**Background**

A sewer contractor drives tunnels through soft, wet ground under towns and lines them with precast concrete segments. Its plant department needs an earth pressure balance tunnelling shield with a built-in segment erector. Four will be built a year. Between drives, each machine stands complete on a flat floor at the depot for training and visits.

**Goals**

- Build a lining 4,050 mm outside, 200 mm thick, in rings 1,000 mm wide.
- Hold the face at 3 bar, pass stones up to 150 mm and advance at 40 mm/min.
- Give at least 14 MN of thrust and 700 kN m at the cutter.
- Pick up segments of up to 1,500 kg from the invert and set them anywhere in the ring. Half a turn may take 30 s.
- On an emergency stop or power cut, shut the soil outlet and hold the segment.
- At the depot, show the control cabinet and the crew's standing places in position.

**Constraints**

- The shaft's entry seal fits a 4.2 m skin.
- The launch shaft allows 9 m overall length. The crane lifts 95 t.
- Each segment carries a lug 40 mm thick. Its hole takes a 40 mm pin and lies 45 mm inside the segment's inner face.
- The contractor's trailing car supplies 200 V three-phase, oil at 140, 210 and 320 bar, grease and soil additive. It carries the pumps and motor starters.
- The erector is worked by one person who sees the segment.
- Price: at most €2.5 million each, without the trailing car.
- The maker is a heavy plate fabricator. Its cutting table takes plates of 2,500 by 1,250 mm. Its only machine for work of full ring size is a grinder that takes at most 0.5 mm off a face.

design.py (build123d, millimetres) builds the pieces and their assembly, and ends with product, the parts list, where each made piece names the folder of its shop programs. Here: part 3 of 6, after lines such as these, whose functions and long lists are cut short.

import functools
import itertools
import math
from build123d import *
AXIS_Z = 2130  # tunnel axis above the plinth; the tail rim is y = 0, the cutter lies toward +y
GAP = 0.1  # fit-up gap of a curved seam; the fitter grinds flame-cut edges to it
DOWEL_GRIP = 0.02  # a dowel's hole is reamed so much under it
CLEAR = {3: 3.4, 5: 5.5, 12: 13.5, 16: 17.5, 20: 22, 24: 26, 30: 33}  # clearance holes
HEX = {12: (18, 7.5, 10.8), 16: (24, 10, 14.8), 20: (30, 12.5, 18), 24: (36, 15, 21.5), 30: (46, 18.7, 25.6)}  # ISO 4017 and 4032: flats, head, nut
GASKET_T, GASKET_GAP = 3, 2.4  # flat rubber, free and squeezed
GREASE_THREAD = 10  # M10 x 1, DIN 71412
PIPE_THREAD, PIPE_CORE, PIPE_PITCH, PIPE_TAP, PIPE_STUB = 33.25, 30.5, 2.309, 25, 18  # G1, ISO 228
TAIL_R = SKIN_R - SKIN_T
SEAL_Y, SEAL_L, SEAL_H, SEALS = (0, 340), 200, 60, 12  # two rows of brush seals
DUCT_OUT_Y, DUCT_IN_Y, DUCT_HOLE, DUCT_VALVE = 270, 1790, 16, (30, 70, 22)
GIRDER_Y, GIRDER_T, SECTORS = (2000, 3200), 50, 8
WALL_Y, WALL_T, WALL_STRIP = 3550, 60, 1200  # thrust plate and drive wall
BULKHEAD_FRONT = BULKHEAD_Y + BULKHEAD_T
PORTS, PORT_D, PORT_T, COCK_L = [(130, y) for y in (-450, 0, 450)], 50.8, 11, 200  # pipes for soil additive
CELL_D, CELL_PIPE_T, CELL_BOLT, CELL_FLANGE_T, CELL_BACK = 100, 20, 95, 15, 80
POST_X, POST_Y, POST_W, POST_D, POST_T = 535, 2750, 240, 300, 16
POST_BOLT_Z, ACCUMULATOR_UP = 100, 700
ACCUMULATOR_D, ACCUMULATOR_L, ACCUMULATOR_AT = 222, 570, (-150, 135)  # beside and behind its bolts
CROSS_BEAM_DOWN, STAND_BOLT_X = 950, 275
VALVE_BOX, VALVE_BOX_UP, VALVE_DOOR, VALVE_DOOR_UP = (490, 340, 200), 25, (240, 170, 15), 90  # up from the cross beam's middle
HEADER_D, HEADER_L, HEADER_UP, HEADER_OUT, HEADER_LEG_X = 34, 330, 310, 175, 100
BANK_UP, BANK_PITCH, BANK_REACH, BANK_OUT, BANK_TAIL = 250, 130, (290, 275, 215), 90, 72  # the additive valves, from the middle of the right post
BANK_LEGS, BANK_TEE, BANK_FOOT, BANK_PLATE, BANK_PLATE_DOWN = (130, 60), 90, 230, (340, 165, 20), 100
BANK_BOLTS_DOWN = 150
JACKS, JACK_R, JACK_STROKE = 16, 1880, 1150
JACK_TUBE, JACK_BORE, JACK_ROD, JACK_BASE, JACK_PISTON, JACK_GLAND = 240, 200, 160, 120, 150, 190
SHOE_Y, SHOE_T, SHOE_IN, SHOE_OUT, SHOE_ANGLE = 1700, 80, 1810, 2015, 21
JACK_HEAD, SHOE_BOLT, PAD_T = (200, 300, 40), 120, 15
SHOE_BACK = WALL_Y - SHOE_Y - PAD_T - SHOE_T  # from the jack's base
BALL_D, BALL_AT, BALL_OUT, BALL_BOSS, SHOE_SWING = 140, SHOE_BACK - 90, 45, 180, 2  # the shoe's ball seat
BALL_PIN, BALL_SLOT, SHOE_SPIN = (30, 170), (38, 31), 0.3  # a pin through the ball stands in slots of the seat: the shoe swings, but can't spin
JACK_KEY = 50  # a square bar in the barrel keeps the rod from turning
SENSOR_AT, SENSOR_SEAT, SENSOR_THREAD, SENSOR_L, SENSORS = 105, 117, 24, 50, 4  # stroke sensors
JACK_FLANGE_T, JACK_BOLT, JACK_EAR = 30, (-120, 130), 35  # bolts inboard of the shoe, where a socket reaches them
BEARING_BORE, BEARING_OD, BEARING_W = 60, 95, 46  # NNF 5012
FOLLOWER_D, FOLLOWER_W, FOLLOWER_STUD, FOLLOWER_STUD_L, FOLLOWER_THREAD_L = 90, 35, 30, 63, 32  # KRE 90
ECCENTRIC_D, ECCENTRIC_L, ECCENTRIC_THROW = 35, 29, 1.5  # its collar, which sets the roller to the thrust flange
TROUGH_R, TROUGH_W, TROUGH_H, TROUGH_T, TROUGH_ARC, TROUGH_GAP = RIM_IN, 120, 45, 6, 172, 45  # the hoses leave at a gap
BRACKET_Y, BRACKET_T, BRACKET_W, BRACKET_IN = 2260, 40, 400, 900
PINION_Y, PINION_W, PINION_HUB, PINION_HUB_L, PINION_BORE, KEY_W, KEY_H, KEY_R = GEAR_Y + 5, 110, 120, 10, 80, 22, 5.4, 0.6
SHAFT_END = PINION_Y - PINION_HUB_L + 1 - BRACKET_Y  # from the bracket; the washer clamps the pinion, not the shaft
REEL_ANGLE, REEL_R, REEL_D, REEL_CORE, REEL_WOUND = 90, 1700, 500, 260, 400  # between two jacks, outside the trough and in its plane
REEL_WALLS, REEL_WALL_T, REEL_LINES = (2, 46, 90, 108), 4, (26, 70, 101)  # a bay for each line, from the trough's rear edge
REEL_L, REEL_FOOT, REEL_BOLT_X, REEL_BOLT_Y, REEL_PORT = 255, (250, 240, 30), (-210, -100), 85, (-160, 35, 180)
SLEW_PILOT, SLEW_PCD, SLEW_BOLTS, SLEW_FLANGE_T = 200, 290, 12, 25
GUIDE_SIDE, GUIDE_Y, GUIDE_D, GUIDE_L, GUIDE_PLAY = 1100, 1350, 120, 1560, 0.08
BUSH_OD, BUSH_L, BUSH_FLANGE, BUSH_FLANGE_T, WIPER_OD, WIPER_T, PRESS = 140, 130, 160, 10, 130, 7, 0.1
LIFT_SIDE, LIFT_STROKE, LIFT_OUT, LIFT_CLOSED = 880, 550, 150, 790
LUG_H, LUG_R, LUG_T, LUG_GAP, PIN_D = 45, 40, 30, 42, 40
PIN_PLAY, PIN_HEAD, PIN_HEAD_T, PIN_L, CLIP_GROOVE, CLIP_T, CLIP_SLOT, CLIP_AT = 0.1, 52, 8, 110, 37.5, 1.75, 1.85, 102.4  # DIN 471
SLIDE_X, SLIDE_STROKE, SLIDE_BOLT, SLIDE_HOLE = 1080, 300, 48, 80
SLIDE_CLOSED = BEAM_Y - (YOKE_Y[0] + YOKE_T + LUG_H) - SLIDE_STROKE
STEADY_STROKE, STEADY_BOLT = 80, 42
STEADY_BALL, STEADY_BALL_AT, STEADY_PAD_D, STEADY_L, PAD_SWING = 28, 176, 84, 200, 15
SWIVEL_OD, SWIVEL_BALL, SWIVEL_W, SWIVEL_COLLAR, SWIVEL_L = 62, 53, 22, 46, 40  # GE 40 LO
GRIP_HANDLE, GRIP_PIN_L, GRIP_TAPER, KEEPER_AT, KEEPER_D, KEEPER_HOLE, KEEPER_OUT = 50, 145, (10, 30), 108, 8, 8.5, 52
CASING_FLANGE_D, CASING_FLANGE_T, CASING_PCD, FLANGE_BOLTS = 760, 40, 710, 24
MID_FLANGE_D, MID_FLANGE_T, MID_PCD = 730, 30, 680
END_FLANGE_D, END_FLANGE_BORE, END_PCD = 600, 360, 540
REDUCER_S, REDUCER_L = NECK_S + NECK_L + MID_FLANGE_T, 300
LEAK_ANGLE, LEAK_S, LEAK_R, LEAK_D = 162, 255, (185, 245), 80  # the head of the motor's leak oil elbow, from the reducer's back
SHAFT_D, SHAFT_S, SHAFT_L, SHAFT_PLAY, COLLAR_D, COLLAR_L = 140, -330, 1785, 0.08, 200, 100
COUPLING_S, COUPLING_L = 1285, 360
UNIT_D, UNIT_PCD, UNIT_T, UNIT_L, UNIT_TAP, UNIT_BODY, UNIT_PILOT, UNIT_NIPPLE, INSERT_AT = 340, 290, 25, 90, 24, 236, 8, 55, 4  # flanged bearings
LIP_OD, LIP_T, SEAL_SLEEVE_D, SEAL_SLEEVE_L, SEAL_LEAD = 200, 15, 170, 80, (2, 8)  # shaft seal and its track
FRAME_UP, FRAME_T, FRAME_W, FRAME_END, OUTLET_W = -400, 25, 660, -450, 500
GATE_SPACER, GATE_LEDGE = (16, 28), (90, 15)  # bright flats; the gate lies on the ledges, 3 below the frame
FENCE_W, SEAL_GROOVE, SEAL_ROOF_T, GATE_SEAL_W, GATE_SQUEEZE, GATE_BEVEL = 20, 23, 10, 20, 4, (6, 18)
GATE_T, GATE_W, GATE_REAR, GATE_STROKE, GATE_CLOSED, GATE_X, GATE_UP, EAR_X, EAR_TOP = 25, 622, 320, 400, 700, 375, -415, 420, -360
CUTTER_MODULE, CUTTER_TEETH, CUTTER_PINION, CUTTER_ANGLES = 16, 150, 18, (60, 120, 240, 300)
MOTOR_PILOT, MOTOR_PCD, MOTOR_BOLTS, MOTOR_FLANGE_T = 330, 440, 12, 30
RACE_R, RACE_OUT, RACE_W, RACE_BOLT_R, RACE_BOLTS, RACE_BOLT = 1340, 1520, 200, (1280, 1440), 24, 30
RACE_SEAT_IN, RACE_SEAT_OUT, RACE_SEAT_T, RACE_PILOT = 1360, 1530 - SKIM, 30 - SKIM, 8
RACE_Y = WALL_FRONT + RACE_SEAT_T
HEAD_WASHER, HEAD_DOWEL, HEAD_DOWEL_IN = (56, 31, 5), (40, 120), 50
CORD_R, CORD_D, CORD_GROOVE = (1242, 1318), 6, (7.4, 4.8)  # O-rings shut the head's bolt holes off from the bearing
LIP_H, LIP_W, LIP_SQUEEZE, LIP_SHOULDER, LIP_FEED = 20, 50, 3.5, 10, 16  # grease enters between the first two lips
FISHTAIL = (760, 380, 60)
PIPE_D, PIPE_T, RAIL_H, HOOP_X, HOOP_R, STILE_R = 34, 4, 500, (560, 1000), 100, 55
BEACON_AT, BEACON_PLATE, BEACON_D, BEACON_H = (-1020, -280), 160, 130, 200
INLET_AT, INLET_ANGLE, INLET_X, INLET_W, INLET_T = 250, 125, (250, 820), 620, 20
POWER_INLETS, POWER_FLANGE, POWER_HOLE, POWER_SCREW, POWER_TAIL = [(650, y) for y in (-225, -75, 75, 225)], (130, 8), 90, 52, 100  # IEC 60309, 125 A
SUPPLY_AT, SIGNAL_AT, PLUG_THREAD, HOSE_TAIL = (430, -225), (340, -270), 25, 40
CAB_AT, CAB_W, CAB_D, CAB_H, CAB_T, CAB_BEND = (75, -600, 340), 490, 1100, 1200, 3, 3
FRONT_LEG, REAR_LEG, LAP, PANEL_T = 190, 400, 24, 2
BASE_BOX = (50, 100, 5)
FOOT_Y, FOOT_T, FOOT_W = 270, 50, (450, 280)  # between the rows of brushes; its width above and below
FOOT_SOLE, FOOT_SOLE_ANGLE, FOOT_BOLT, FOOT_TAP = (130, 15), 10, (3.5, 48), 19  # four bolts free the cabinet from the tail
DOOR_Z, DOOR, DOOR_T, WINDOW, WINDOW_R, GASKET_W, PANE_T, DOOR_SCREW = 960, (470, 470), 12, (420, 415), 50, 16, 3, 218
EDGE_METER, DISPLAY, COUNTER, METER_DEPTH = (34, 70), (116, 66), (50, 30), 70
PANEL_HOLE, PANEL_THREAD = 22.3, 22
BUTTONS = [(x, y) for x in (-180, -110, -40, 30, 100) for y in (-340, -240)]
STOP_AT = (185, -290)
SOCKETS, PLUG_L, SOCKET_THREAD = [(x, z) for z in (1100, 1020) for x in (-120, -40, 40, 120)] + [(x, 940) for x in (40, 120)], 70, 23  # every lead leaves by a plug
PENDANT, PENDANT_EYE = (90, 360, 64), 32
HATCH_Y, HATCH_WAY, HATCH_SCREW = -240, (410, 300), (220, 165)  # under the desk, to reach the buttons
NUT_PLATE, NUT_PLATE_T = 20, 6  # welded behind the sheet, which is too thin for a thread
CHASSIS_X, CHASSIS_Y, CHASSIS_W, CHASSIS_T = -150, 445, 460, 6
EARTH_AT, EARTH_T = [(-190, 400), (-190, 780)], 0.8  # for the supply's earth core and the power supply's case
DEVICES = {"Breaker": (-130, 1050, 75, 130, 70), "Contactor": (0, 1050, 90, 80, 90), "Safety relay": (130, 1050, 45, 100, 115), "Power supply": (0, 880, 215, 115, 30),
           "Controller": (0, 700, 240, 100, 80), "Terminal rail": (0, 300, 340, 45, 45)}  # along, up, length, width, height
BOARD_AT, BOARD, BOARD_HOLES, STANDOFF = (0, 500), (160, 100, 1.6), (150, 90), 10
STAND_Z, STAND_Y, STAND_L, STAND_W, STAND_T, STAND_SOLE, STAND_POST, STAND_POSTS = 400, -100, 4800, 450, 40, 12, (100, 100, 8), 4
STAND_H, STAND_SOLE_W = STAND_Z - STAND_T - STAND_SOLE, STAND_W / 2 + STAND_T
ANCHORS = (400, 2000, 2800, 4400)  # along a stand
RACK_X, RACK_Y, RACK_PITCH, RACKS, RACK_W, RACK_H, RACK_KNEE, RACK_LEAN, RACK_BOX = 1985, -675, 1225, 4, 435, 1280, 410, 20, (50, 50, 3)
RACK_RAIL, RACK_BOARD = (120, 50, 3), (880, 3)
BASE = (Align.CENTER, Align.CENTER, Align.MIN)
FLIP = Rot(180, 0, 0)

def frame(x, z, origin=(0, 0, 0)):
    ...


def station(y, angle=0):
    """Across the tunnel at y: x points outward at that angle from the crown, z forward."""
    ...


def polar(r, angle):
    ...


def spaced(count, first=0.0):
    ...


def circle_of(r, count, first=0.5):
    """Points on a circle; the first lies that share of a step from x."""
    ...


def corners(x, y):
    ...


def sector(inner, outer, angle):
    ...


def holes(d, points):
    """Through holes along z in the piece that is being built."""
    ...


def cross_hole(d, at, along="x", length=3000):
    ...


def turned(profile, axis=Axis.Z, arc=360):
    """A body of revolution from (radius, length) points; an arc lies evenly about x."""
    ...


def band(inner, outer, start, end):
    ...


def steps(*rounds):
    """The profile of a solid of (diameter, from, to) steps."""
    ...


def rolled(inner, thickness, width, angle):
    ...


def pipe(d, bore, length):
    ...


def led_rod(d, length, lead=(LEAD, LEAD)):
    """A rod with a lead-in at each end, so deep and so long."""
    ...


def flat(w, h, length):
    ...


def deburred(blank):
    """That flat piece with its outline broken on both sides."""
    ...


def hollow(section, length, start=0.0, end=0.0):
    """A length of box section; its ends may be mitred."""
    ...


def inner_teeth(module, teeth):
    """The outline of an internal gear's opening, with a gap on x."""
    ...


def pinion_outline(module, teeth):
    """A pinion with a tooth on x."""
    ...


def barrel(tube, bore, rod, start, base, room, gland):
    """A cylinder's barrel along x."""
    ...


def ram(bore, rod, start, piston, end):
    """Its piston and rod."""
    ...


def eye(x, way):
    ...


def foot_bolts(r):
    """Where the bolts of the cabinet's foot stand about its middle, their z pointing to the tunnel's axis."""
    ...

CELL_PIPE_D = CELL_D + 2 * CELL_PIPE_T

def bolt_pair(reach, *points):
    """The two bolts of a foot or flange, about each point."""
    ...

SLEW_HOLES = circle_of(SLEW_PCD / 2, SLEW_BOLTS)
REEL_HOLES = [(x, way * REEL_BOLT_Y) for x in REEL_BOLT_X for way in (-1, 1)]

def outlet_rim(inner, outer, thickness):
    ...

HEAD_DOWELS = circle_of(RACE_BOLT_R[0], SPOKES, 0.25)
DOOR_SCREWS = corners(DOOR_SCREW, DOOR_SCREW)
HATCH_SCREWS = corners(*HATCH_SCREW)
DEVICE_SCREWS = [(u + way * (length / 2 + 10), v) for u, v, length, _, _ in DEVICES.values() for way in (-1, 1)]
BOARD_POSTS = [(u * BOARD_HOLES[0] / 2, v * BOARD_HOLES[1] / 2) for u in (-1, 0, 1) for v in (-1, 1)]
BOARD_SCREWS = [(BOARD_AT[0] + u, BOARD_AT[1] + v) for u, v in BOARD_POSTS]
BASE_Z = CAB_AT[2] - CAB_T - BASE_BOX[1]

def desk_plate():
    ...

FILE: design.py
def make_nut_plate():
    with BuildPart() as plate:
        Box(NUT_PLATE, NUT_PLATE, NUT_PLATE_T, align=BASE)
        holes(5, [(0, 0)])
    return plate.part


def desk_hatch_blank():
    with BuildPart() as hatch:
        with BuildSketch():
            RectangleRounded(2 * HATCH_SCREW[0] + LAP, 2 * HATCH_SCREW[1] + LAP, 5)
        extrude(amount=PANEL_T)
        holes(CLEAR[5], HATCH_SCREWS)
    return hatch.part


def make_desk_hatch():
    return deburred(desk_hatch_blank())


def desk_top_blank():
    with BuildPart() as top:
        add(desk_plate())
        holes(PANEL_HOLE, [*BUTTONS, STOP_AT])
    return top.part


def make_desk_top():
    return deburred(desk_top_blank())


def door_blank():
    with BuildPart() as door:
        with BuildSketch():
            RectangleRounded(*DOOR, 8)
            RectangleRounded(*WINDOW, WINDOW_R, mode=Mode.SUBTRACT)
        extrude(amount=DOOR_T)
        holes(CLEAR[5], DOOR_SCREWS)
    return door.part


def make_instrument_door():
    return deburred(door_blank())


def make_window_pane():
    with BuildPart() as pane:
        with BuildSketch():
            RectangleRounded(WINDOW[0] - GASKET_W, WINDOW[1] - GASKET_W, WINDOW_R - GASKET_W / 2)
        extrude(amount=PANE_T)
    return pane.part


def make_chassis():
    with BuildPart() as plate:
        Box(CHASSIS_W, CAB_H, CHASSIS_T, align=(Align.CENTER, Align.MIN, Align.MIN))
        holes(5, DEVICE_SCREWS + EARTH_AT)
        holes(3, BOARD_SCREWS)
    return plate.part


def make_valve_board():
    with BuildPart() as board:
        Box(*BOARD, align=BASE)
        holes(3.2, BOARD_POSTS)
    return board.part


def make_base_side():
    return hollow(BASE_BOX, CAB_D - BASE_BOX[0], -45, 45)


def make_base_end():
    return hollow(BASE_BOX, CAB_W - BASE_BOX[0], -45, 45)


FOOT_SOLE_R = TAIL_R - GAP - FOOT_SOLE[1]


def make_cabinet_foot():
    x, (top, bottom) = CAB_AT[0], FOOT_W
    with BuildPart() as foot:
        with BuildSketch():
            Polygon((x - bottom / 2, AXIS_Z - TAIL_R), (x + bottom / 2, AXIS_Z - TAIL_R), (x + top / 2, BASE_Z), (x - top / 2, BASE_Z), align=None)
            with Locations((0, AXIS_Z)):
                Circle(FOOT_SOLE_R - GAP, mode=Mode.INTERSECT)
        extrude(amount=FOOT_T / 2, both=True)
    return foot.part


def make_foot_sole():
    w, t = FOOT_SOLE
    with BuildPart() as sole:
        add(rolled(FOOT_SOLE_R, t, w, FOOT_SOLE_ANGLE))
        with Locations(*[Pos(0, 0, w / 2) * at for at in foot_bolts(FOOT_SOLE_R)]):
            Cylinder(CLEAR[12] / 2, 4 * t, mode=Mode.SUBTRACT)
    return sole.part


# ---- Stands and side frame
RACK_SLOPE_L = (RACK_H - RACK_KNEE) / math.cos(math.radians(RACK_LEAN))
RACK_L = RACK_PITCH * (RACKS - 1) + RACK_BOX[0]


def make_stand_flange():
    return flat(STAND_W, STAND_T, STAND_L)


def make_stand_web():
    return flat(STAND_T, STAND_H, STAND_L)


def make_stand_sole():
    with BuildPart() as sole:
        add(flat(STAND_SOLE_W, STAND_SOLE, STAND_L))
        for along in ANCHORS:
            cross_hole(CLEAR[20], (0, 0, along), "y")
    return sole.part


def make_stand_post():
    return hollow(STAND_POST, STAND_H)


def make_frame_post():
    return hollow(RACK_BOX, RACK_H)


def make_frame_leg():
    return hollow(RACK_BOX, RACK_KNEE)


def make_frame_tie():
    with BuildPart() as tie:
        add(hollow(RACK_BOX, RACK_W - 2 * RACK_BOX[0]))
        cross_hole(CLEAR[12], (0, 0, RACK_W / 2 - RACK_BOX[0]), "y")  # for an anchor
    return tie.part


def make_frame_slope():
    return hollow(RACK_BOX, RACK_SLOPE_L, -RACK_LEAN, -RACK_LEAN)


def make_frame_rail():
    return hollow(RACK_RAIL, RACK_L)


def frame_board_blank():
    return flat(RACK_BOARD[0], RACK_PITCH - 6, RACK_BOARD[1])


def make_frame_board():
    return deburred(frame_board_blank())


# ---- Bought parts
def make_bolt(d, length):
    flats, head, _ = HEX[d]
    with BuildPart() as bolt:
        with BuildSketch():
            RegularPolygon(flats / 2, 6, major_radius=False)
        extrude(amount=head)
        Cylinder(d / 2, length, align=(Align.CENTER, Align.CENTER, Align.MAX))
    return bolt.part


def make_nut(d, flats=None, height=None):
    with BuildPart() as nut:
        with BuildSketch():
            RegularPolygon((flats or HEX[d][0]) / 2, 6, major_radius=False)
            Circle(d / 2, mode=Mode.SUBTRACT)
        extrude(amount=height or HEX[d][2])
    return nut.part


def make_lock_nut(d):
    flats, _, height = HEX[d]
    with BuildPart() as nut:
        add(make_nut(d))
        add(turned([(d / 2, height), (0.47 * flats, height), (0.4 * flats, height + 0.3 * d), (d / 2, height + 0.3 * d)]))  # holds the nylon ring
    return nut.part


def make_dowel(d, length):
    return led_rod(d, length, (d / 10, d / 10))


def hexagon_fitting(flats, height, *rounds):
    """A turned fitting of (diameter, from, to) steps, with a hexagon that stands on z = 0."""
    with BuildPart() as fitting:
        add(turned(steps(*rounds)))
        with BuildSketch():
            RegularPolygon(flats / 2, 6, major_radius=False)
        extrude(amount=height)
    return fitting.part


def make_drain_plug():
    return hexagon_fitting(27, 16, (PIPE_THREAD, -PIPE_STUB, 0), (39, 0, 5))


def make_injection_cock():
    with BuildPart() as cock:
        add(hexagon_fitting(41, 16, (PIPE_THREAD, -PIPE_STUB, 0), (40, 0, 16), (50, 16, 75), (42, 75, 150), (25, 150, COCK_L)))
        with Locations((-30, 0, 45)):
            Box(24, 12, 12)  # stem
        with Locations((-42, 0, 95)):
            Box(4, 18, 120)  # lever
    return cock.part


def make_quick_coupling():
    return hexagon_fitting(46, 20, (25, -INLET_T - HOSE_TAIL, -PIPE_STUB), (PIPE_THREAD, -PIPE_STUB, 0), (44, 0, 45), (36, 45, 80))


def make_control_socket():
    return hexagon_fitting(30, 5, (PLUG_THREAD, -INLET_T, 0), (26, 0, 28))


def make_power_inlet():
    w, t = POWER_FLANGE
    with BuildPart() as inlet:
        with BuildSketch():
            RectangleRounded(w, w, 12)
        extrude(amount=t)
        add(turned(steps((48, -INLET_T - POWER_TAIL, -90), (POWER_HOLE - 4, -90, 0), (100, 0, 110))))
        add(turned(steps((84, 30, 110))), mode=Mode.SUBTRACT)
        holes(CLEAR[5], corners(POWER_SCREW, POWER_SCREW))
    return inlet.part


def make_grease_valve():
    with BuildPart() as valve:
        Cylinder(DUCT_HOLE / 2 + 3, 2, align=BASE)
        with Locations((0, 0, 2)):
            Box(*DUCT_VALVE, align=BASE)
    return valve.part


def make_stroke_sensor():
    return hexagon_fitting(36, 12, (SENSOR_THREAD, -14, 0), (34, 0, SENSOR_L))


def make_o_ring(r):
    with BuildPart() as ring:
        Torus(r, CORD_D / 2)
    return ring.part


def make_gate_seal():
    """Drawn free and solid."""
    return outlet_rim(0, GATE_SEAL_W, FRAME_T + GATE_SPACER[1] - GATE_T + GATE_SQUEEZE)


def make_grease_nipple():
    with BuildPart() as nipple:
        add(turned([(0, -5.5), (GREASE_THREAD / 2, -5.5), (GREASE_THREAD / 2, 0), (3, 3), (2.45, 4.4), (2.45, 5.8), (3.25, 6.8), (3.25, 7.9), (1.6, 10.5), (0, 10.5)]))
        with BuildSketch():
            RegularPolygon(5.5, 6, major_radius=False)
        extrude(amount=3)
    return nipple.part


def make_gasket(d, bore, pcd, count):
    """Drawn as thick as it is sold, evenly about the gap that it is squeezed to."""
    with BuildPart() as gasket:
        with Locations((0, 0, (GASKET_GAP - GASKET_T) / 2)):
            add(pipe(d, bore, GASKET_T))
        holes(CLEAR[20], circle_of(pcd / 2, count))
    return gasket.part


def make_pipe_plug():
    return turned(steps((PIPE_D, -3, 0), (PIPE_D - 2 * PIPE_T + 0.08, 0, 12)))


def make_earth_lug():
    with BuildPart() as lug:
        with BuildSketch():
            Circle(4.75)
            Rectangle(8, 3.4, align=(Align.MIN, Align.CENTER))
        extrude(amount=EARTH_T)
        with Locations(Location((7.3, 0, 2.45), (0, 90, 0))):
            Cylinder(2.45, 10.5, align=BASE)
        holes(5.3, [(0, 0)])
    return lug.part


def make_cap_screw(d, length):
    head, key = {3: (5.5, 2.5), 5: (8.5, 4)}[d]
    with BuildPart() as screw:
        add(turned(steps((d, -length, 0), (head, 0, d))))
        with BuildSketch(Plane.XY.offset(d)):
            RegularPolygon(key / 2, 6, major_radius=False)
        extrude(amount=-d / 2, mode=Mode.SUBTRACT)
    return screw.part


def make_set_screw(d, length):
    with BuildPart() as screw:
        add(turned([(0, 0), (d / 2, 0), (d / 2, d / 8 - length), (3 * d / 8, -length), (0, -length)]))
        with BuildSketch():
            RegularPolygon(d / 4, 6, major_radius=False)
        extrude(amount=-0.6 * d, mode=Mode.SUBTRACT)
    return screw.part


def make_circlip():
    with BuildPart() as clip:
        with BuildSketch():
            add(sector(CLIP_GROOVE / 2, CLIP_GROOVE / 2 + 4.4, 343))
            with Locations(polar(CLIP_GROOVE / 2 + 3.2, 163), polar(CLIP_GROOVE / 2 + 3.2, -163)):
                Circle(3)
                Circle(1.25, mode=Mode.SUBTRACT)
        extrude(amount=CLIP_T)
    return clip.part


def make_keeper():
    """Linch pin; the spring ring that folds over the grip pin's end is left out."""
    return turned(steps((KEEPER_D, -30, PIN_D / 2), (11, PIN_D / 2, PIN_D / 2 + 14)))


def make_tail_seal():
    """A steel strip with a brush of wire that leans to the rear."""
    r = TAIL_R - 0.2
    profile = [(r, SEAL_L), (r, 4), (r - SEAL_H / 2, 0), (r - SEAL_H, 12), (r - SEAL_H * 0.7, 60), (r - SEAL_H * 0.8, 70), (r - 26, 140), (r - 26, SEAL_L)]
    with BuildPart() as seal:
        add(turned(profile, arc=360 / SEALS - 0.01))
        with PolarLocations(TAIL_R - SEAL_H, 5, -12, 30):
            Box(SEAL_H, 10, 260, mode=Mode.SUBTRACT)  # partings between the tufts
    return seal.part


def make_jack_barrel():
    with BuildPart() as jack:
        add(barrel(JACK_TUBE, JACK_BORE, JACK_ROD, 0, JACK_BASE, JACK_STROKE + JACK_PISTON, JACK_GLAND))
        with BuildSketch(Plane.YZ.offset(WALL_Y - GIRDER_Y[0])):
            inboard, beside = JACK_BOLT
            Polygon(*[(way * u, v) for way in (1, -1) for u, v in [(beside + JACK_EAR, inboard - JACK_EAR), (beside + JACK_EAR, inboard + JACK_EAR), (JACK_TUBE / 2 - 5, 0)][::way]], align=None)
            Circle(JACK_TUBE / 2 - 10, mode=Mode.SUBTRACT)
            with Locations((-beside, inboard), (beside, inboard)):
                Circle(CLEAR[24] / 2, mode=Mode.SUBTRACT)
        extrude(amount=JACK_FLANGE_T)
        with BuildSketch(Plane.YZ.offset(JACK_BASE)):
            Rectangle(JACK_KEY, JACK_KEY)
        extrude(amount=JACK_STROKE + JACK_PISTON)
        with Locations((SENSOR_AT, 0, -SENSOR_SEAT)):
            add(turned(steps((48, -10, 0), (SENSOR_THREAD, 0, 16))), mode=Mode.SUBTRACT)  # port for a stroke sensor
    return jack.part


def ball_rod(bore, rod, start, piston, end, ball, at):
    with BuildPart() as body:
        add(ram(bore, rod, start, piston, end))
        with Locations(Location((at, 0, 0), (0, 90, 0))):
            Sphere(ball / 2)
            Cylinder(0.3 * ball, at - end, align=(Align.CENTER, Align.CENTER, Align.MAX))
    return body.part


def make_jack_rod():
    with BuildPart() as rod:
        add(ball_rod(JACK_BORE, JACK_ROD, JACK_BASE, JACK_PISTON, BALL_AT - BALL_OUT, BALL_D, BALL_AT))
        with Locations(Location((BALL_AT, 0, 0), (90, 0, 0))):
            Cylinder(BALL_PIN[0] / 2, BALL_PIN[1])
        with BuildSketch(Plane.YZ.offset(JACK_BASE)):
            Rectangle(JACK_KEY + GAP, JACK_KEY + GAP)
        extrude(amount=JACK_STROKE + JACK_PISTON + 10, mode=Mode.SUBTRACT)
    return rod.part


def make_jack_head():
    """The ball's seat; its rim meets the rod's end just beyond its swing."""
    with BuildPart() as head:
        with BuildSketch(Plane.YZ.offset(SHOE_BACK)):
            SlotOverall(JACK_HEAD[1], JACK_HEAD[0])
            with Locations(*bolt_pair(SHOE_BOLT)):
                Circle(CLEAR[20] / 2, mode=Mode.SUBTRACT)
        extrude(amount=-JACK_HEAD[2])
        add(turned(steps((BALL_BOSS, BALL_AT - BALL_OUT + 3, SHOE_BACK)), Axis.X))
        with Locations(Location((BALL_AT, 0, 0), (0, 90, 0))):
            Sphere(BALL_D / 2 + 0.08, mode=Mode.SUBTRACT)
        with BuildSketch(Plane.XZ), Locations((BALL_AT, 0)):
            SlotOverall(*BALL_SLOT)
        extrude(amount=BALL_BOSS, both=True, mode=Mode.SUBTRACT)
    return head.part


def make_bearing_inner():
    return turned([(BEARING_BORE / 2, 0), (36, 0), (36, 6), (43, 6), (43, BEARING_W - 6), (36, BEARING_W - 6), (36, BEARING_W), (BEARING_BORE / 2, BEARING_W)])

def make_bearing_outer():
    return turned([(BEARING_OD / 2, 0.5), (BEARING_OD / 2, BEARING_W - 0.5), (36.5, BEARING_W - 0.5), (36.5, BEARING_W - 5.95), (43.04, BEARING_W - 5.95), (43.04, 5.95), (36.5, 5.95), (36.5, 0.5)])


def make_follower_stud():
    with BuildPart() as stud:
        add(turned(steps((FOLLOWER_STUD, -FOLLOWER_STUD_L, 0), (64, 0, 4), (46, 4, FOLLOWER_W - 2), (64, FOLLOWER_W - 2, FOLLOWER_W + 2))))
        with Locations((0, -ECCENTRIC_THROW, -ECCENTRIC_L)):
            Cylinder(ECCENTRIC_D / 2 - 0.02, ECCENTRIC_L, align=BASE)
    return stud.part


def make_follower_roller():
    top = FOLLOWER_W + 1
    return turned([(FOLLOWER_D / 2, 1), (FOLLOWER_D / 2, top), (33, top), (33, top - 3.05), (23.04, top - 3.05), (23.04, 4.05), (33, 4.05), (33, 1)])


SLEW_NOSE = PINION_Y + PINION_W + PINION_HUB_L + 2 - BRACKET_Y


def make_slew_reducer():
    with BuildPart() as case:
        add(turned(steps((220, SLEW_NOSE, -SLEW_FLANGE_T), (SLEW_PCD + 40, -SLEW_FLANGE_T, 0), (SLEW_PILOT - 0.2, 0, BRACKET_T), (190, BRACKET_T, 200))))
        add(turned(steps((100.1, SLEW_NOSE, SLEW_NOSE + 40), (140.1, SLEW_NOSE + 40, -39.95))), mode=Mode.SUBTRACT)
        holes(CLEAR[16], SLEW_HOLES)
    return case.part


def make_slew_shaft():
    end, shoulder = SHAFT_END, SLEW_NOSE - 2
    with BuildPart() as shaft:
        add(turned(steps((PINION_BORE - 0.02, end, shoulder), (100, shoulder, SLEW_NOSE + 40.05), (140, SLEW_NOSE + 40.05, -40))))
        with Locations((0, 0, end + 10)):
            Box(PINION_BORE / 2 + KEY_H - KEY_R, KEY_W - 0.04, 110, align=(Align.MIN, Align.CENTER, Align.MIN))  # its key
        with Locations((0, 0, end)):
            Cylinder(10, 50, align=BASE, mode=Mode.SUBTRACT)
    return shaft.part


def make_slew_motor():
    with BuildPart() as motor:
        add(turned(steps((140, 200, 220), (118, 220, 380))))
        with Locations((-50, 0, 340)):
            Box(70, 90, 70)  # ports and brake valve
        with Locations((65, 0, 255)):
            Box(50, 70, 90)  # geared limit switch
    return motor.part


def reel_spindle(play):
    return turned(steps((60 + play, 20 - play, 40 - play), (90 + play, 40 - play, 80 + play), (60 + play, 80 + play, TROUGH_W)))


def make_hose_reel():
    """Its foot, spring case, ports and spindle."""
    reach, w, t = REEL_FOOT
    with BuildPart() as reel:
        add(reel_spindle(0))
        add(turned(steps((w, TROUGH_W, REEL_L))))
        with Locations((-reach / 2, 0, REEL_L - t)):
            Box(reach, w, t, align=BASE)
        with Locations((REEL_PORT[0], 0, REEL_PORT[2])):
            Box(110, 2 * REEL_PORT[1], 60)
        holes(16, REEL_HOLES)
    return reel.part


def make_reel_drum():
    with BuildPart() as drum:
        add(turned(steps((REEL_CORE, REEL_WALLS[0], REEL_WALLS[-1]))))
        with Locations(*[(0, 0, z) for z in REEL_WALLS]):
            Cylinder(REEL_D / 2, REEL_WALL_T, align=BASE)
        add(reel_spindle(0.1), mode=Mode.SUBTRACT)
    return drum.part


def make_wiper():
    """Drawn free: 0.3 over its seat, its lip 1 under the rod."""
    outer, lip = WIPER_OD / 2 + 0.15, GUIDE_D / 2 - 0.5
    return turned([(outer, 0), (outer, WIPER_T), (lip, WIPER_T + 3), (lip, WIPER_T), (GUIDE_D / 2 + 2, 0)])


def eye_barrel(tube, bore, rod, stroke, closed, port_angle=0):
    gland = closed - 2 * LUG_H - 12 - 25 - 45 - stroke
    with BuildPart() as body:
        add(barrel(tube, bore, rod, LUG_H, 25, stroke + 45, gland))
        add(eye(0, 1))
        with Locations(*[Rot(-port_angle, 0, 0) * Pos(LUG_H + x, 0, tube / 2 - 3) for x in (40, 70 + stroke)]):
            Cylinder(14, 18, align=BASE)  # oil ports
    return body.part


def eye_rod(bore, rod, closed):
    with BuildPart() as body:
        add(ram(bore, rod, LUG_H + 25, 45, closed - LUG_H))
        add(eye(closed, -1))
    return body.part


def make_lift_barrel():
    return eye_barrel(95, 80, 45, LIFT_STROKE, LIFT_CLOSED)


def make_lift_rod():
    return eye_rod(80, 45, LIFT_CLOSED)


def make_gate_barrel():
    return eye_barrel(62, 50, 30, GATE_STROKE, GATE_CLOSED, 90)


def make_gate_rod():
    return eye_rod(50, 30, GATE_CLOSED)


def mounting_flange(bolt, bore):
    with BuildPart() as plate:
        with BuildSketch(Plane.YZ):
            RectangleRounded(2 * bolt + 28, 2 * bolt + 28, 10)
            Circle(bore / 2, mode=Mode.SUBTRACT)
            with Locations(*corners(bolt, bolt)):
                Circle(CLEAR[12] / 2, mode=Mode.SUBTRACT)
        extrude(amount=20)
    return plate.part


def make_slide_barrel():
    with BuildPart() as body:
        add(barrel(75, 63, 35, -SLIDE_STROKE - 130, 25, SLIDE_STROKE + 45, 80))
        add(mounting_flange(SLIDE_BOLT, 70))
    return body.part


def make_slide_rod():
    with BuildPart() as body:
        add(ram(63, 35, -SLIDE_STROKE - 105, 45, SLIDE_CLOSED - LUG_H))
        add(eye(SLIDE_CLOSED, -1))
    return body.part


def make_steady_barrel():
    with BuildPart() as body:
        add(barrel(76, 50, 36, 0, 20, STEADY_STROKE + 25, 35))
        add(mounting_flange(STEADY_BOLT, 70))
    return body.part


def make_steady_rod():
    return ball_rod(50, 36, 20, 25, STEADY_BALL_AT - STEADY_BALL / 2, STEADY_BALL, STEADY_BALL_AT)


def make_steady_pad():
    with BuildPart() as pad:
        add(turned(steps((44, STEADY_BALL_AT - 6, STEADY_BALL_AT + 4), (STEADY_PAD_D, STEADY_BALL_AT + 4, STEADY_L)), Axis.X))
        with Locations(Location((STEADY_BALL_AT, 0, 0), (0, 90, 0))):
            Sphere(STEADY_BALL / 2 + 0.05, mode=Mode.SUBTRACT)
    return pad.part


def make_swivel_ring():
    with BuildPart() as ring:
        Cylinder(SWIVEL_OD / 2, SWIVEL_W)
        Sphere(SWIVEL_BALL / 2 + 0.04, mode=Mode.SUBTRACT)
    return ring.part


def make_swivel_ball():
    with BuildPart() as ball:
        Sphere(SWIVEL_BALL / 2)
        Cylinder(SWIVEL_COLLAR / 2, SWIVEL_L)
        holes(PIN_D, [(0, 0)])
    return ball.part


def make_valve_block(bolt, w, h, count):
    """A manifold on two bolts, with its valves and their coils."""
    length = 2 * bolt - 50
    with BuildPart() as block:
        Box(2 * bolt + 36, w / 2, 20, align=BASE)
        Box(length, w, h / 2, align=BASE)
        with Locations((0, 0, h / 2)), GridLocations(length / count, 0, count, 1):
            Box(length / count - 6, w / 2, h / 2, align=BASE)
            with Locations(Location((0, 0, h / 4), (90, 0, 0))):
                Cylinder(min(h / 5, length / count / 2 - 5), w)
        holes(CLEAR[12], [(-bolt, 0), (bolt, 0)])
    return block.part


def pipework(*runs):
    """Fittings in a row along z, as (size, from, to); a negative size is a hexagon's flats."""
    with BuildPart() as row:
        for size, start, end in runs:
            with BuildSketch(Plane.XY.offset(start)):
                if size > 0:
                    Circle(size / 2)
                else:
                    RegularPolygon(-size / 2, 6, major_radius=False)
            extrude(amount=end - start)
    return row.part


def make_valve_stand():
    """The manifold in its splash-proof box, with a door to its settings and the return header on top."""
    w, h, depth = VALVE_BOX
    top, half = VALVE_BOX_UP + h / 2, HEADER_L / 2
    with BuildPart() as stand:
        with BuildSketch(), Locations((0, VALVE_BOX_UP)):
            RectangleRounded(w, h, 12)
        extrude(amount=depth)
        Box(2 * STAND_BOLT_X + 36, 120, 20, align=BASE)
        with Locations((0, VALVE_DOOR_UP, depth)):
            Box(*VALVE_DOOR, align=BASE)
            with Locations((30 - VALVE_DOOR[0] / 2, 0)):
                Cylinder(14, VALVE_DOOR[2] + 6, align=BASE)  # lock
        with Locations(Location((0, HEADER_UP, HEADER_OUT), (0, 90, 0))):
            add(pipework((-46, -half, 35 - half), (HEADER_D, 35 - half, half - 35), (-46, half - 35, half)))
        with Locations(*[Location((way * HEADER_LEG_X, top, HEADER_OUT), (-90, 0, 0)) for way in (-1, 1)]):
            add(pipework((-41, 0, 30), (27, 30, HEADER_UP - top)))
        holes(CLEAR[12], bolt_pair(STAND_BOLT_X))
    return stand.part


BANK_LEVELS = [BANK_UP - k * BANK_PITCH for k in range(len(BANK_REACH))]


def make_injection_valves():
    """x up, y toward the casing. A riser feeds three ball valves, each with a union and a flushing cap; a strainer and two drain legs hang below."""
    riser, behind = BANK_LEGS[0], BANK_OUT / 2
    inward, upward = lambda up: Location((up, 0, BANK_OUT), (-90, 0, 0)), lambda y, z: Location((0, y, z), (0, 90, 0))
    with BuildPart() as bank:
        with Locations((-BANK_PLATE_DOWN, (BANK_PLATE[1] - POST_W) / 2)):
            Box(*BANK_PLATE, align=BASE)
        holes(CLEAR[12], bolt_pair(POST_BOLT_Z, (-BANK_BOLTS_DOWN, 0)))
        with Locations((BANK_LEVELS[-1], 25)):
            Box(40, 40, BANK_OUT, align=BASE)
        with Locations(upward(riser, behind)):
            add(pipework((34, -BANK_TEE - 20, BANK_UP + 20)))
        with Locations(*[(up, riser, behind) for up in (*BANK_LEVELS, -BANK_TEE)]):
            Cylinder(13, BANK_OUT - behind, align=BASE)
        for up, reach in zip(BANK_LEVELS, BANK_REACH):
            with Locations(inward(up)):
                add(pipework((27, -BANK_TAIL, -15), (-46, -15, 10), (64, 10, 85), (-46, 85, 105), (44, 105, 155), (-60, 155, 185), (34, 185, reach - 25), (-46, reach - 25, reach)))
            with Locations(upward(48, BANK_OUT)):
                add(pipework((34, up, up + 42), (16, up + 42, up + 58), (-19, up + 58, up + 74)))  # stem
            with Locations((up + 60, 88, BANK_OUT)):
                Box(8, 130, 26)  # lever
        with Locations(inward(-BANK_TEE)):
            add(pipework((-46, 22, 40), (56, 40, 160), (-50, 160, 192)))
        with Locations(*[upward(y, BANK_OUT) for y in BANK_LEGS]):
            add(pipework((-41, -BANK_FOOT, 45 - BANK_FOOT), (27, 45 - BANK_FOOT, -BANK_TEE)))
    return bank.part


def make_bolted_box(bolt, w, h):
    with BuildPart() as box:
        Box(2 * bolt + 36, 50, 20, align=BASE)
        Box(2 * bolt - 50, w, h, align=BASE)
        holes(CLEAR[12], [(-bolt, 0), (bolt, 0)])
    return box.part


def make_stop_station():
    with BuildPart() as stop:
        add(make_bolted_box(POST_BOLT_Z, 80, 60))
        add(turned(steps((20, 60, 80), (40, 80, 99))))
    return stop.part


def make_accumulator():
    """The bottle lies along x, its oil end toward -x, in two bands on a back plate."""
    r, half, (beside, behind) = ACCUMULATOR_D / 2, ACCUMULATOR_L / 2, ACCUMULATOR_AT
    with BuildPart() as bottle:
        with Locations(Location((0, beside, behind), (0, 90, 0))):
            Cylinder(r, 2 * half - 150)
            fillet(bottle.edges().filter_by(GeomType.CIRCLE), 70)
            add(turned(steps((76, -half, 0), (50, 0, half))))
            with Locations((0, 0, -POST_BOLT_Z), (0, 0, POST_BOLT_Z)):
                Cylinder(r + 8, 40)
        with Locations((0, beside / 2)):
            Box(2 * POST_BOLT_Z + 60, 80 - beside, 20, align=BASE)
        holes(CLEAR[12], bolt_pair(POST_BOLT_Z))
    return bottle.part


def make_pendant():
    """From the middle of its eye; it hangs toward -y, its buttons toward +z."""
    w, length, t = PENDANT
    with BuildPart() as box:
        with BuildSketch(), Locations((0, -PENDANT_EYE)):
            RectangleRounded(w, length, 15, align=(Align.CENTER, Align.MAX))
        extrude(amount=t / 2, both=True)
        Cylinder(PENDANT_EYE + 5, 6)
        holes(PENDANT_EYE, [(0, 0)])
        with Locations((0, -PENDANT_EYE - 40, t / 2)):
            add(turned(steps((20, 0, 15), (40, 15, 32))))  # emergency stop
        with Locations((0, -PENDANT_EYE - 210, t / 2)), GridLocations(40, 50, 2, 5):
            Cylinder(12, 8, align=BASE)
    return box.part


def make_pressure_gauge():
    """Its diaphragm lies flush with the bulkhead."""
    with BuildPart() as cell:
        add(turned(steps((CELL_D - 0.3, WALL_Y - BULKHEAD_FRONT, 0), (CELL_PIPE_D + 10, 0, CELL_FLANGE_T), (60, CELL_FLANGE_T, CELL_BACK))))
        with BuildSketch():
            SlotCenterToCenter(2 * CELL_BOLT, 44)
        extrude(amount=CELL_FLANGE_T)
        holes(CLEAR[12], bolt_pair(CELL_BOLT))
    return cell.part


def race_ridge(play):
    """The row of crossed rollers between the slewing bearing's rings."""
    return [(RACE_R + play, RACE_W / 2 + 40 + play), (RACE_R + 40 + 2 * play, RACE_W / 2), (RACE_R + play, RACE_W / 2 - 40 - play)]


def make_cutter_race():
    with BuildPart() as race:
        pilot = RACE_SEAT_IN - GAP
        add(turned([(RACE_R + 0.2, -RACE_PILOT), (pilot, -RACE_PILOT), (pilot, 0), (RACE_OUT, 0), (RACE_OUT, RACE_W - 10), (RACE_R + 0.2, RACE_W - 10), *race_ridge(0.2)]))
        with Locations(*circle_of(RACE_BOLT_R[1], RACE_BOLTS)):
            Cylinder(RACE_BOLT / 2, 60, align=BASE, mode=Mode.SUBTRACT)
    return race.part


def make_cutter_gear():
    with BuildPart() as gear:
        add(turned([(RACE_R, RACE_W), (1100, RACE_W), (1100, 10), (RACE_R, 10), *race_ridge(0)[::-1]]))
        with BuildSketch():
            Polygon(*inner_teeth(CUTTER_MODULE, CUTTER_TEETH), align=None)
        extrude(amount=RACE_W, mode=Mode.SUBTRACT)
        with Locations(*[(x, y, RACE_W) for x, y in circle_of(RACE_BOLT_R[0], RACE_BOLTS)]):
            Cylinder(RACE_BOLT / 2, 130, mode=Mode.SUBTRACT)
        with Locations(*[(x, y, RACE_W) for x, y in HEAD_DOWELS]):
            Cylinder((HEAD_DOWEL[0] - DOWEL_GRIP) / 2, 2 * HEAD_DOWEL_IN, mode=Mode.SUBTRACT)
        for r, side in zip(CORD_R, (-1, 1)):  # each O-ring lies against the wall that the pressure pushes it to
            wall = r + side * CORD_D / 2
            add(turned(band(*sorted((wall, wall - side * CORD_GROOVE[0])), RACE_W - CORD_GROOVE[1], RACE_W)), mode=Mode.SUBTRACT)
    return gear.part


def make_cutter_motor():
    with BuildPart() as motor:
        add(turned(steps((200, -1130, -1110), (300, -1110, -1000), (330, -1000, -620), (400, -620, -590), (340, -590, -470), (400, -470, -440), (370, -440, -MOTOR_FLANGE_T),
                         (MOTOR_PCD + 60, -MOTOR_FLANGE_T, 0), (MOTOR_PILOT - 0.15, 0, WALL_T))))
        add(turned(steps((200.1, -300.05, 20.05), (150.1, 20.05, WALL_T))), mode=Mode.SUBTRACT)
        with Locations((-170, 0, -800)):
            Box(100, 140, 140)  # terminal box
        with Locations(*[(x, y, -MOTOR_FLANGE_T) for x, y in circle_of(MOTOR_PCD / 2, MOTOR_BOLTS)]):
            Cylinder(CLEAR[24] / 2, MOTOR_FLANGE_T, align=BASE, mode=Mode.SUBTRACT)
    return motor.part


def make_cutter_pinion():
    teeth_at = RACE_Y - WALL_Y + 20
    with BuildPart() as pinion:
        add(turned(steps((200, -300, 20), (150, 20, teeth_at))))
        with BuildSketch(Plane.XY.offset(teeth_at)):
            add(pinion_outline(CUTTER_MODULE, CUTTER_PINION))
        extrude(amount=170)
    return pinion.part


def make_lip_seal(root, tip):
    """A band with three lips, drawn free; the small grease holes through it are left out."""
    back = root + 0.4 * (tip - root)
    lips = [p for z in (2, 18, 34) for p in ((back, z), (tip, z + 5), (tip, z + 14), (back, z + 12))]
    return turned([(root, 0), (back, 0), *lips, (back, LIP_W), (root, LIP_W)])


def make_fishtail():
    w, h, t = FISHTAIL
    with BuildPart() as bit:
        with BuildSketch():
            Polygon((-w / 2, 0), (w / 2, 0), (w / 2, h / 3), (0, h), (-w / 2, h / 3), align=None)
        extrude(amount=t / 2, both=True)
        chamfer([edge for edge in bit.edges() if edge.center().Y > h / 2 and abs(edge.center().Z) > 1], t / 2 - 2)
    return bit.part


def make_cutter_bit():
    with BuildPart() as bit:
        with BuildSketch(Plane.YZ):
            Polygon((-110, 0), (110, 0), (170, 110), (130, 110), (0, 70), (-130, 110), (-170, 110), align=None)
        extrude(amount=60, both=True)
    return bit.part


def make_bearing_unit():
    """Its pilot centres it in the wall and backs the shaft seal; its grease leaves forward, under the seal's lip."""
    body, pilot = UNIT_BODY / 2, LIP_OD / 2 - 0.04
    with BuildPart() as unit:
        add(turned([(UNIT_D / 2, 0), (UNIT_D / 2, UNIT_T), (body, UNIT_T), (body, UNIT_L - 10), (88, UNIT_L - 10), (88, 65.05), (100.04, 65.05), (100.04, 14.95), (88, 14.95),
                    (88, -UNIT_PILOT), (pilot, -UNIT_PILOT), (pilot, 0)]))
        holes(CLEAR[20], circle_of(UNIT_PCD / 2, 4))
        cross_hole(GREASE_THREAD, (body, 0, UNIT_NIPPLE), "x", 20)
    return unit.part


def make_bearing_insert():
    """Its bore is drawn as the adapter sleeve closes it on the shaft."""
    bore = (SHAFT_D - 0.09) / 2
    return turned([(bore, INSERT_AT), (86, INSERT_AT), (86, 15), (100, 15), (100, 65), (86, 65), (86, UNIT_L), (bore, UNIT_L)])


def make_shaft_seal():
    """Drawn free: 0.3 over its bore, its lip 2 under the sleeve."""
    outer, lip = LIP_OD / 2 + 0.15, SEAL_SLEEVE_D / 2 - 1
    return turned([(outer, 0), (outer, LIP_T), (lip, LIP_T), (lip, LIP_T - 4), (outer - 4, LIP_T - 4), (outer - 4, 0)])


def make_screw_drive():
    """A planetary reducer with a radial piston motor of five cylinders on its back."""
    with BuildPart() as case:
        add(turned(steps((END_FLANGE_BORE - 2, -MID_FLANGE_T, 0), (END_FLANGE_D, 0, MID_FLANGE_T), (450, MID_FLANGE_T, REDUCER_L - 30), (500, REDUCER_L - 30, REDUCER_L))))
        add(turned(steps((200.1, -MID_FLANGE_T, 19.95), (260.1, 19.95, 140.05))), mode=Mode.SUBTRACT)
        with Locations(*circle_of(END_PCD / 2, FLANGE_BOLTS)):
            Cylinder(CLEAR[16] / 2, MID_FLANGE_T, align=BASE, mode=Mode.SUBTRACT)
        with BuildSketch(Plane.XY.offset(REDUCER_L)), Locations(*circle_of(228, FLANGE_BOLTS)):
            RegularPolygon(HEX[12][0] / 2, 6, major_radius=False)
        extrude(amount=HEX[12][1])
        with Locations((0, 0, REDUCER_L)):
            add(turned(steps((290, 0, 30), (220, 30, 70), (260, 70, 280), (190, 280, 360))))
            with Locations(*[Rot(0, 0, angle) * Pos(0, 0, 175) * Rot(0, 90, 0) for angle in spaced(5, 270)]):
                add(turned(steps((120, 100, 170), (150, 170, 195), (80, 195, 205))))  # cylinders with their heads
                with Locations(*[(x, y, 195) for x, y in circle_of(58, 6)]):
                    add(make_bolt(12, 10))
            with Locations(Rot(0, 0, LEAK_ANGLE) * Pos(0, 0, LEAK_S) * Rot(0, 90, 0)):
                add(turned(steps((50, 100, LEAK_R[0]), (LEAK_D, *LEAK_R))))  # leak oil elbow
            with Locations((-15, 30, 360)):
                add(turned(steps((80, 0, 120), (116, 120, 170), (60, 170, 178))))  # swivel joint
            with Locations((40, 100, 350)):
                Box(170, 90, 130)  # valve block
    return case.part


def keyed(play, start, end):
    """The reducer's shaft with its key of 36 x 20, DIN 6885."""
    with BuildPart() as shaft:
        with BuildSketch(Plane.XY.offset(start)):
            Circle((SHAFT_D + play) / 2)
            Rectangle(SHAFT_D / 2 + 8 + play, 36 + play, align=(Align.MIN, Align.CENTER))
        extrude(amount=end - start)
    return shaft.part


def make_reducer_output():
    with BuildPart() as output:
        add(turned(steps((200, -100, 20), (260, 20, 140))))
        add(keyed(0, COUPLING_S + COUPLING_L / 2 + 10 - REDUCER_S, -100))
    return output.part


def make_gear_coupling():
    """Its two crowned hubs and their sleeve are drawn as one."""
    middle = COUPLING_L / 2
    with BuildPart() as coupling:
        with Locations((0, 0, middle)):
            for d, length in ((COLLAR_D, COUPLING_L), (290, COUPLING_L - 2 * COLLAR_L), (346, 56)):
                Cylinder(d / 2, length)
        holes(SHAFT_D + SHAFT_PLAY, [(0, 0)])
        add(keyed(SHAFT_PLAY, middle, COUPLING_L), mode=Mode.SUBTRACT)
        cross_hole(PIN_D, (0, 0, COLLAR_L / 2))
    return coupling.part


def make_beacon():
    with BuildPart() as lamp:
        Cylinder(BEACON_D / 2, BEACON_H, align=BASE)
        fillet(lamp.edges().sort_by(Axis.Z)[-1], 30)
        Cylinder(BEACON_D / 2 + 5, 80, align=BASE)
        Cylinder(PANEL_THREAD / 2, 20, align=(Align.CENTER, Align.CENTER, Align.MAX))
    return lamp.part


def make_meter(size):
    w, h = size
    with BuildPart() as meter:
        Box(w, h, METER_DEPTH, align=(Align.CENTER, Align.CENTER, Align.MAX))
        Box(w + 6, h + 6, 4, align=BASE)
        with Locations((0, 0, 3)):
            Box(w - 4, h - 4, 2, align=BASE, mode=Mode.SUBTRACT)
        with BuildSketch(Plane.YZ):
            Polygon(*((way * y, z) for way in (1, -1) for y, z in [(h / 2 - 1, -CAB_T - 0.1), (h / 2 + 0.9, -CAB_T - 0.1), (h / 2 - 1, -CAB_T - 12)][::way]), align=None)
        extrude(amount=6, both=True)  # spring catches
    return meter.part


def make_window_gasket():
    squeeze = 1.2
    with BuildPart() as gasket:
        with BuildSketch():
            RectangleRounded(WINDOW[0] + 2 * squeeze, WINDOW[1] + 2 * squeeze, WINDOW_R + squeeze)
            RectangleRounded(WINDOW[0] - 2 * GASKET_W, WINDOW[1] - 2 * GASKET_W, WINDOW_R - GASKET_W, mode=Mode.SUBTRACT)
        extrude(amount=DOOR_T + 2)
        with Locations((0, 0, DOOR_T - PANE_T - 1)):
            add(make_window_pane(), mode=Mode.SUBTRACT)
    return gasket.part


def make_push_button():
    return turned(steps((20, -52, -18), (PANEL_THREAD, -18, 0), (29.5, 0, 11), (22.5, 11, 16)))


def make_stop_button():
    return turned(steps((20, -47, -18), (PANEL_THREAD, -18, 0), (29.5, 0, 11), (20, 11, 20), (40, 20, 39)))


def make_cabinet_socket():
    return turned(steps((PANEL_THREAD, -14, 0), (30, 0, 5), (SOCKET_THREAD, 5, 25)))


def make_cable_plug():
    with BuildPart() as plug:
        add(turned(steps((28, 8, 35), (25, 35, 58), (20, 58, PLUG_L))))
        Cylinder(SOCKET_THREAD / 2, 25, align=BASE, mode=Mode.SUBTRACT)
    return plug.part


def make_device(name):
    _, _, length, w, h = DEVICES[name]
    with BuildPart() as device:
        Box(length, w, h, align=BASE)
        Box(length + 36, 20, 6, align=BASE)
        holes(CLEAR[5], [(way * (length / 2 + 10), 0) for way in (-1, 1)])
    return device.part


def make_standoff():
    with BuildPart() as post:
        with BuildSketch():
            RegularPolygon(2.75, 6, major_radius=False)
        extrude(amount=STANDOFF)
        Cylinder(1.5, 6, align=(Align.CENTER, Align.CENTER, Align.MAX))
        with Locations((0, 0, STANDOFF)):
            Cylinder(1.5, 14, mode=Mode.SUBTRACT)
    return post.part


# ---- Assembly
placed, standard, bodies = {}, {}, {"shield": []}


def copies(name, part, places, body="shield"):
    """The piece at each place. body: the name of what it moves with, or several names that share the copies evenly."""
    placed[name] = [place * part for place in places]
    shares = [body] if isinstance(body, str) else body
    for k, copy in enumerate(named(name)):
        bodies.setdefault(shares[k * len(shares) // len(places)], []).append(copy)
    return placed[name]


def named(name, which=slice(None)):
    return [f"{name}-{k + 1}" for k in range(len(placed[name]))][which]


def numbered(word, count):
    return [f"{word} {k + 1}" for k in range(count)]


def copy_of(copy):
    name, _, number = copy.rpartition("-")
    return placed[name][int(number) - 1]


def around(y, count, first=0.0):
    return [station(y, a) for a in spaced(count, first)]


def pattern(places, points, z=0.0, turn=Location()):
    return [place * Pos(x, y, z) * turn for place in places for x, y in points]


def fasteners(name, size, places, body="shield"):
    """Standard screws, nuts or dowels, such as "ISO4017 M20x70", at each place."""
    kind, sizes = size.replace(" M", " ").split()
    standard[name] = {"bought": size}
    make = {"ISO4017": make_bolt, "ISO4026": make_set_screw, "ISO7040": make_lock_nut, "ISO4762": make_cap_screw, "ISO2338": make_dowel}[kind]
    return copies(name, make(*map(int, sizes.split("x"))), places, body)


def share(name, k, count):
    """The k-th of so many equal shares of a piece's copies."""
    size = len(placed[name]) // count
    return named(name, slice(k * size, (k + 1) * size))


def point(at):
    return [round(v, 3) for v in (at.position if isinstance(at, Location) else Vector(at))]


def way(at, own=(0, 0, 1)):
    """A direction of that frame in the product's."""
    return [round(v, 6) for v in (at * Pos(*own)).position - at.position]


def made(material, finish, *names):
    return {name: {"folder": name.lower().replace(" ", "_"), "material": material, "finish": finish} for name in names}


def thread(d, pitch, start, end, male=False):
    return {"male": male, "d": d, "pitch": pitch, "from": list(start), "to": list(end)}


def unit(sold_as, *parts, material="steel C45", **more):
    """A bought unit; each of its parts is a name, a finish, kilograms and any threads."""
    return {name: {"bought": sold_as, "material": material, "finish": finish, "grams": round(kg * 1000), **({"threads": threads} if threads else {}), **more} for name, finish, kg, *threads in parts}


@functools.cache
def box_of(copy):
    return copy_of(copy).bounding_box(optimal=False)


def joined(how, name, *others, most=None):
    """A join wherever a copy of the piece meets one of the others in the same body; most: only so many, the nearest."""
    reach, body_of, out = 2 * GAP + 0.01, {copy: body for body, members in bodies.items() for copy in members}, []
    near = lambda a, b: all(low - reach <= high for p, q in ((a, b), (b, a)) for low, high in zip(box_of(p).min, box_of(q).max))
    for other, (k, a) in itertools.product(others, enumerate(named(name))):
        mates = by_distance(a, other)[:most] if most else named(other, slice(k + 1 if other == name else 0, None))
        out += [[a, b, how] for b in mates if body_of[a] == body_of[b] and near(a, b) and copy_of(a).distance_to(copy_of(b)) <= reach]
    return out


def welds(name, *others, most=None):
    return joined("weld", name, *others, most=most)


def by_distance(copy, name):
    return sorted(named(name), key=lambda other: (box_of(other).center() - box_of(copy).center()).length)


def joint(name, kind, on, moves, at, axis, travel=None, **more):
    return {"name": name, "type": kind, "on": on, "moves": moves, "at": point(at), "axis": list(axis), **({"range": list(travel)} if travel else {}), **more}


def put(members, side, travel):
    return {"put": members, "from": list(side), "travel": travel}


def each(name, travel, own=(0, 0, 1), which=slice(None)):
    """One step a copy, each along that direction of its own."""
    return [put([copy], way(copy_of(copy).location, own), travel) for copy in named(name, which)]


def batch(name, travel, own=(0, 0, 1), which=slice(None)):
    """One step for copies that lie alike."""
    return [{**each(name, travel, own, which)[0], "put": named(name, which)}]


def group(name, side, travel, steps_aside):
    return [{"group": name, "steps": steps_aside}, put(["@" + name], side, travel)]


def steered(step, copy, lane=(900, 0)):
    """That step inside the shield: after its first move the copy crosses to a free lane, so far beside and above the axis, and leaves by the tail."""
    first = Vector(step["from"]) * step["travel"]
    here = box_of(copy).center() + first
    across = (math.copysign(lane[0], here.X) - here.X, 0, AXIS_Z + lane[1] - here.Z)
    return {"put": step["put"], "path": [point(first), point(across), point((0, -here.Y - 600, 0))]}


def by_lane(name, travel, lane=(900, 0)):
    return [steered(step, step["put"][0], lane) for step in each(name, travel)]


def moved(members, *path):
    return {"put": members, "path": [point(move) for move in path]}


def line(d, finish, *stretches):
    """A hose or cable through its corners, which are rounded. A stretch is a body and its corners; from one stretch to the next it hangs in a loop."""
    through = []
    for body, *places in stretches:
        stops = [Vector(point(at)) for at in places]
        legs = [b - a for a, b in zip(stops, stops[1:])]
        through.append((body, stops[0], legs[0]))
        for k, (corner, before, after) in enumerate(zip(stops[1:], legs, legs[1:])):
            back = min(8 * d, before.length / (2 if k else 1), after.length / (2 if k < len(legs) - 2 else 1))
            through += [(body, corner - before.normalized() * back, before), (body, corner + after.normalized() * back, after)]
        through.append((body, stops[-1], legs[-1]))
    kept = [now for now, following in zip(through, [*through[1:], None]) if following is None or (following[1] - now[1]).length > 2]
    return {"d": d, "finish": finish, "through": [[body, point(at), point(heading.normalized())] for body, at, heading in kept]}


def about(r, angle, y):
    return station(y, angle) * Pos(r, 0)


def arc_of(r, start, end, y):
    """Corners of a line that follows that circle about the tunnel's axis."""
    count = math.ceil(abs(end - start) / 10)
    return [about(r / math.cos(math.radians(end - start) / count / 2), start + (end - start) * k / count, y) for k in range(count + 1)]


if __name__ == "__main__":
    SIDES = (1, -1)
    OUT, IN = Rot(0, 90, 0), Rot(0, -90, 0)  # z turned to +x and to -x
    lengthwise = lambda x, y, z: frame((1, 0, 0), (0, 1, 0), (x, y, z))
    crosswise = lambda side, x, y, z: frame((0, 1, 0), (side, 0, 0), (side * x, y, z))

    jack_axes = [at * Pos(JACK_R, 0) for at in around(WALL_Y, JACKS, 180 / JACKS)]
    jacks = [at * frame((0, 0, -1), (1, 0, 0)) for at in jack_axes]
    shoes = around(SHOE_Y + PAD_T, JACKS, 180 / JACKS)
    sensors = [at * Pos(SENSOR_AT, 0, -SENSOR_SEAT) * FLIP for at in jacks[::JACKS // SENSORS]]
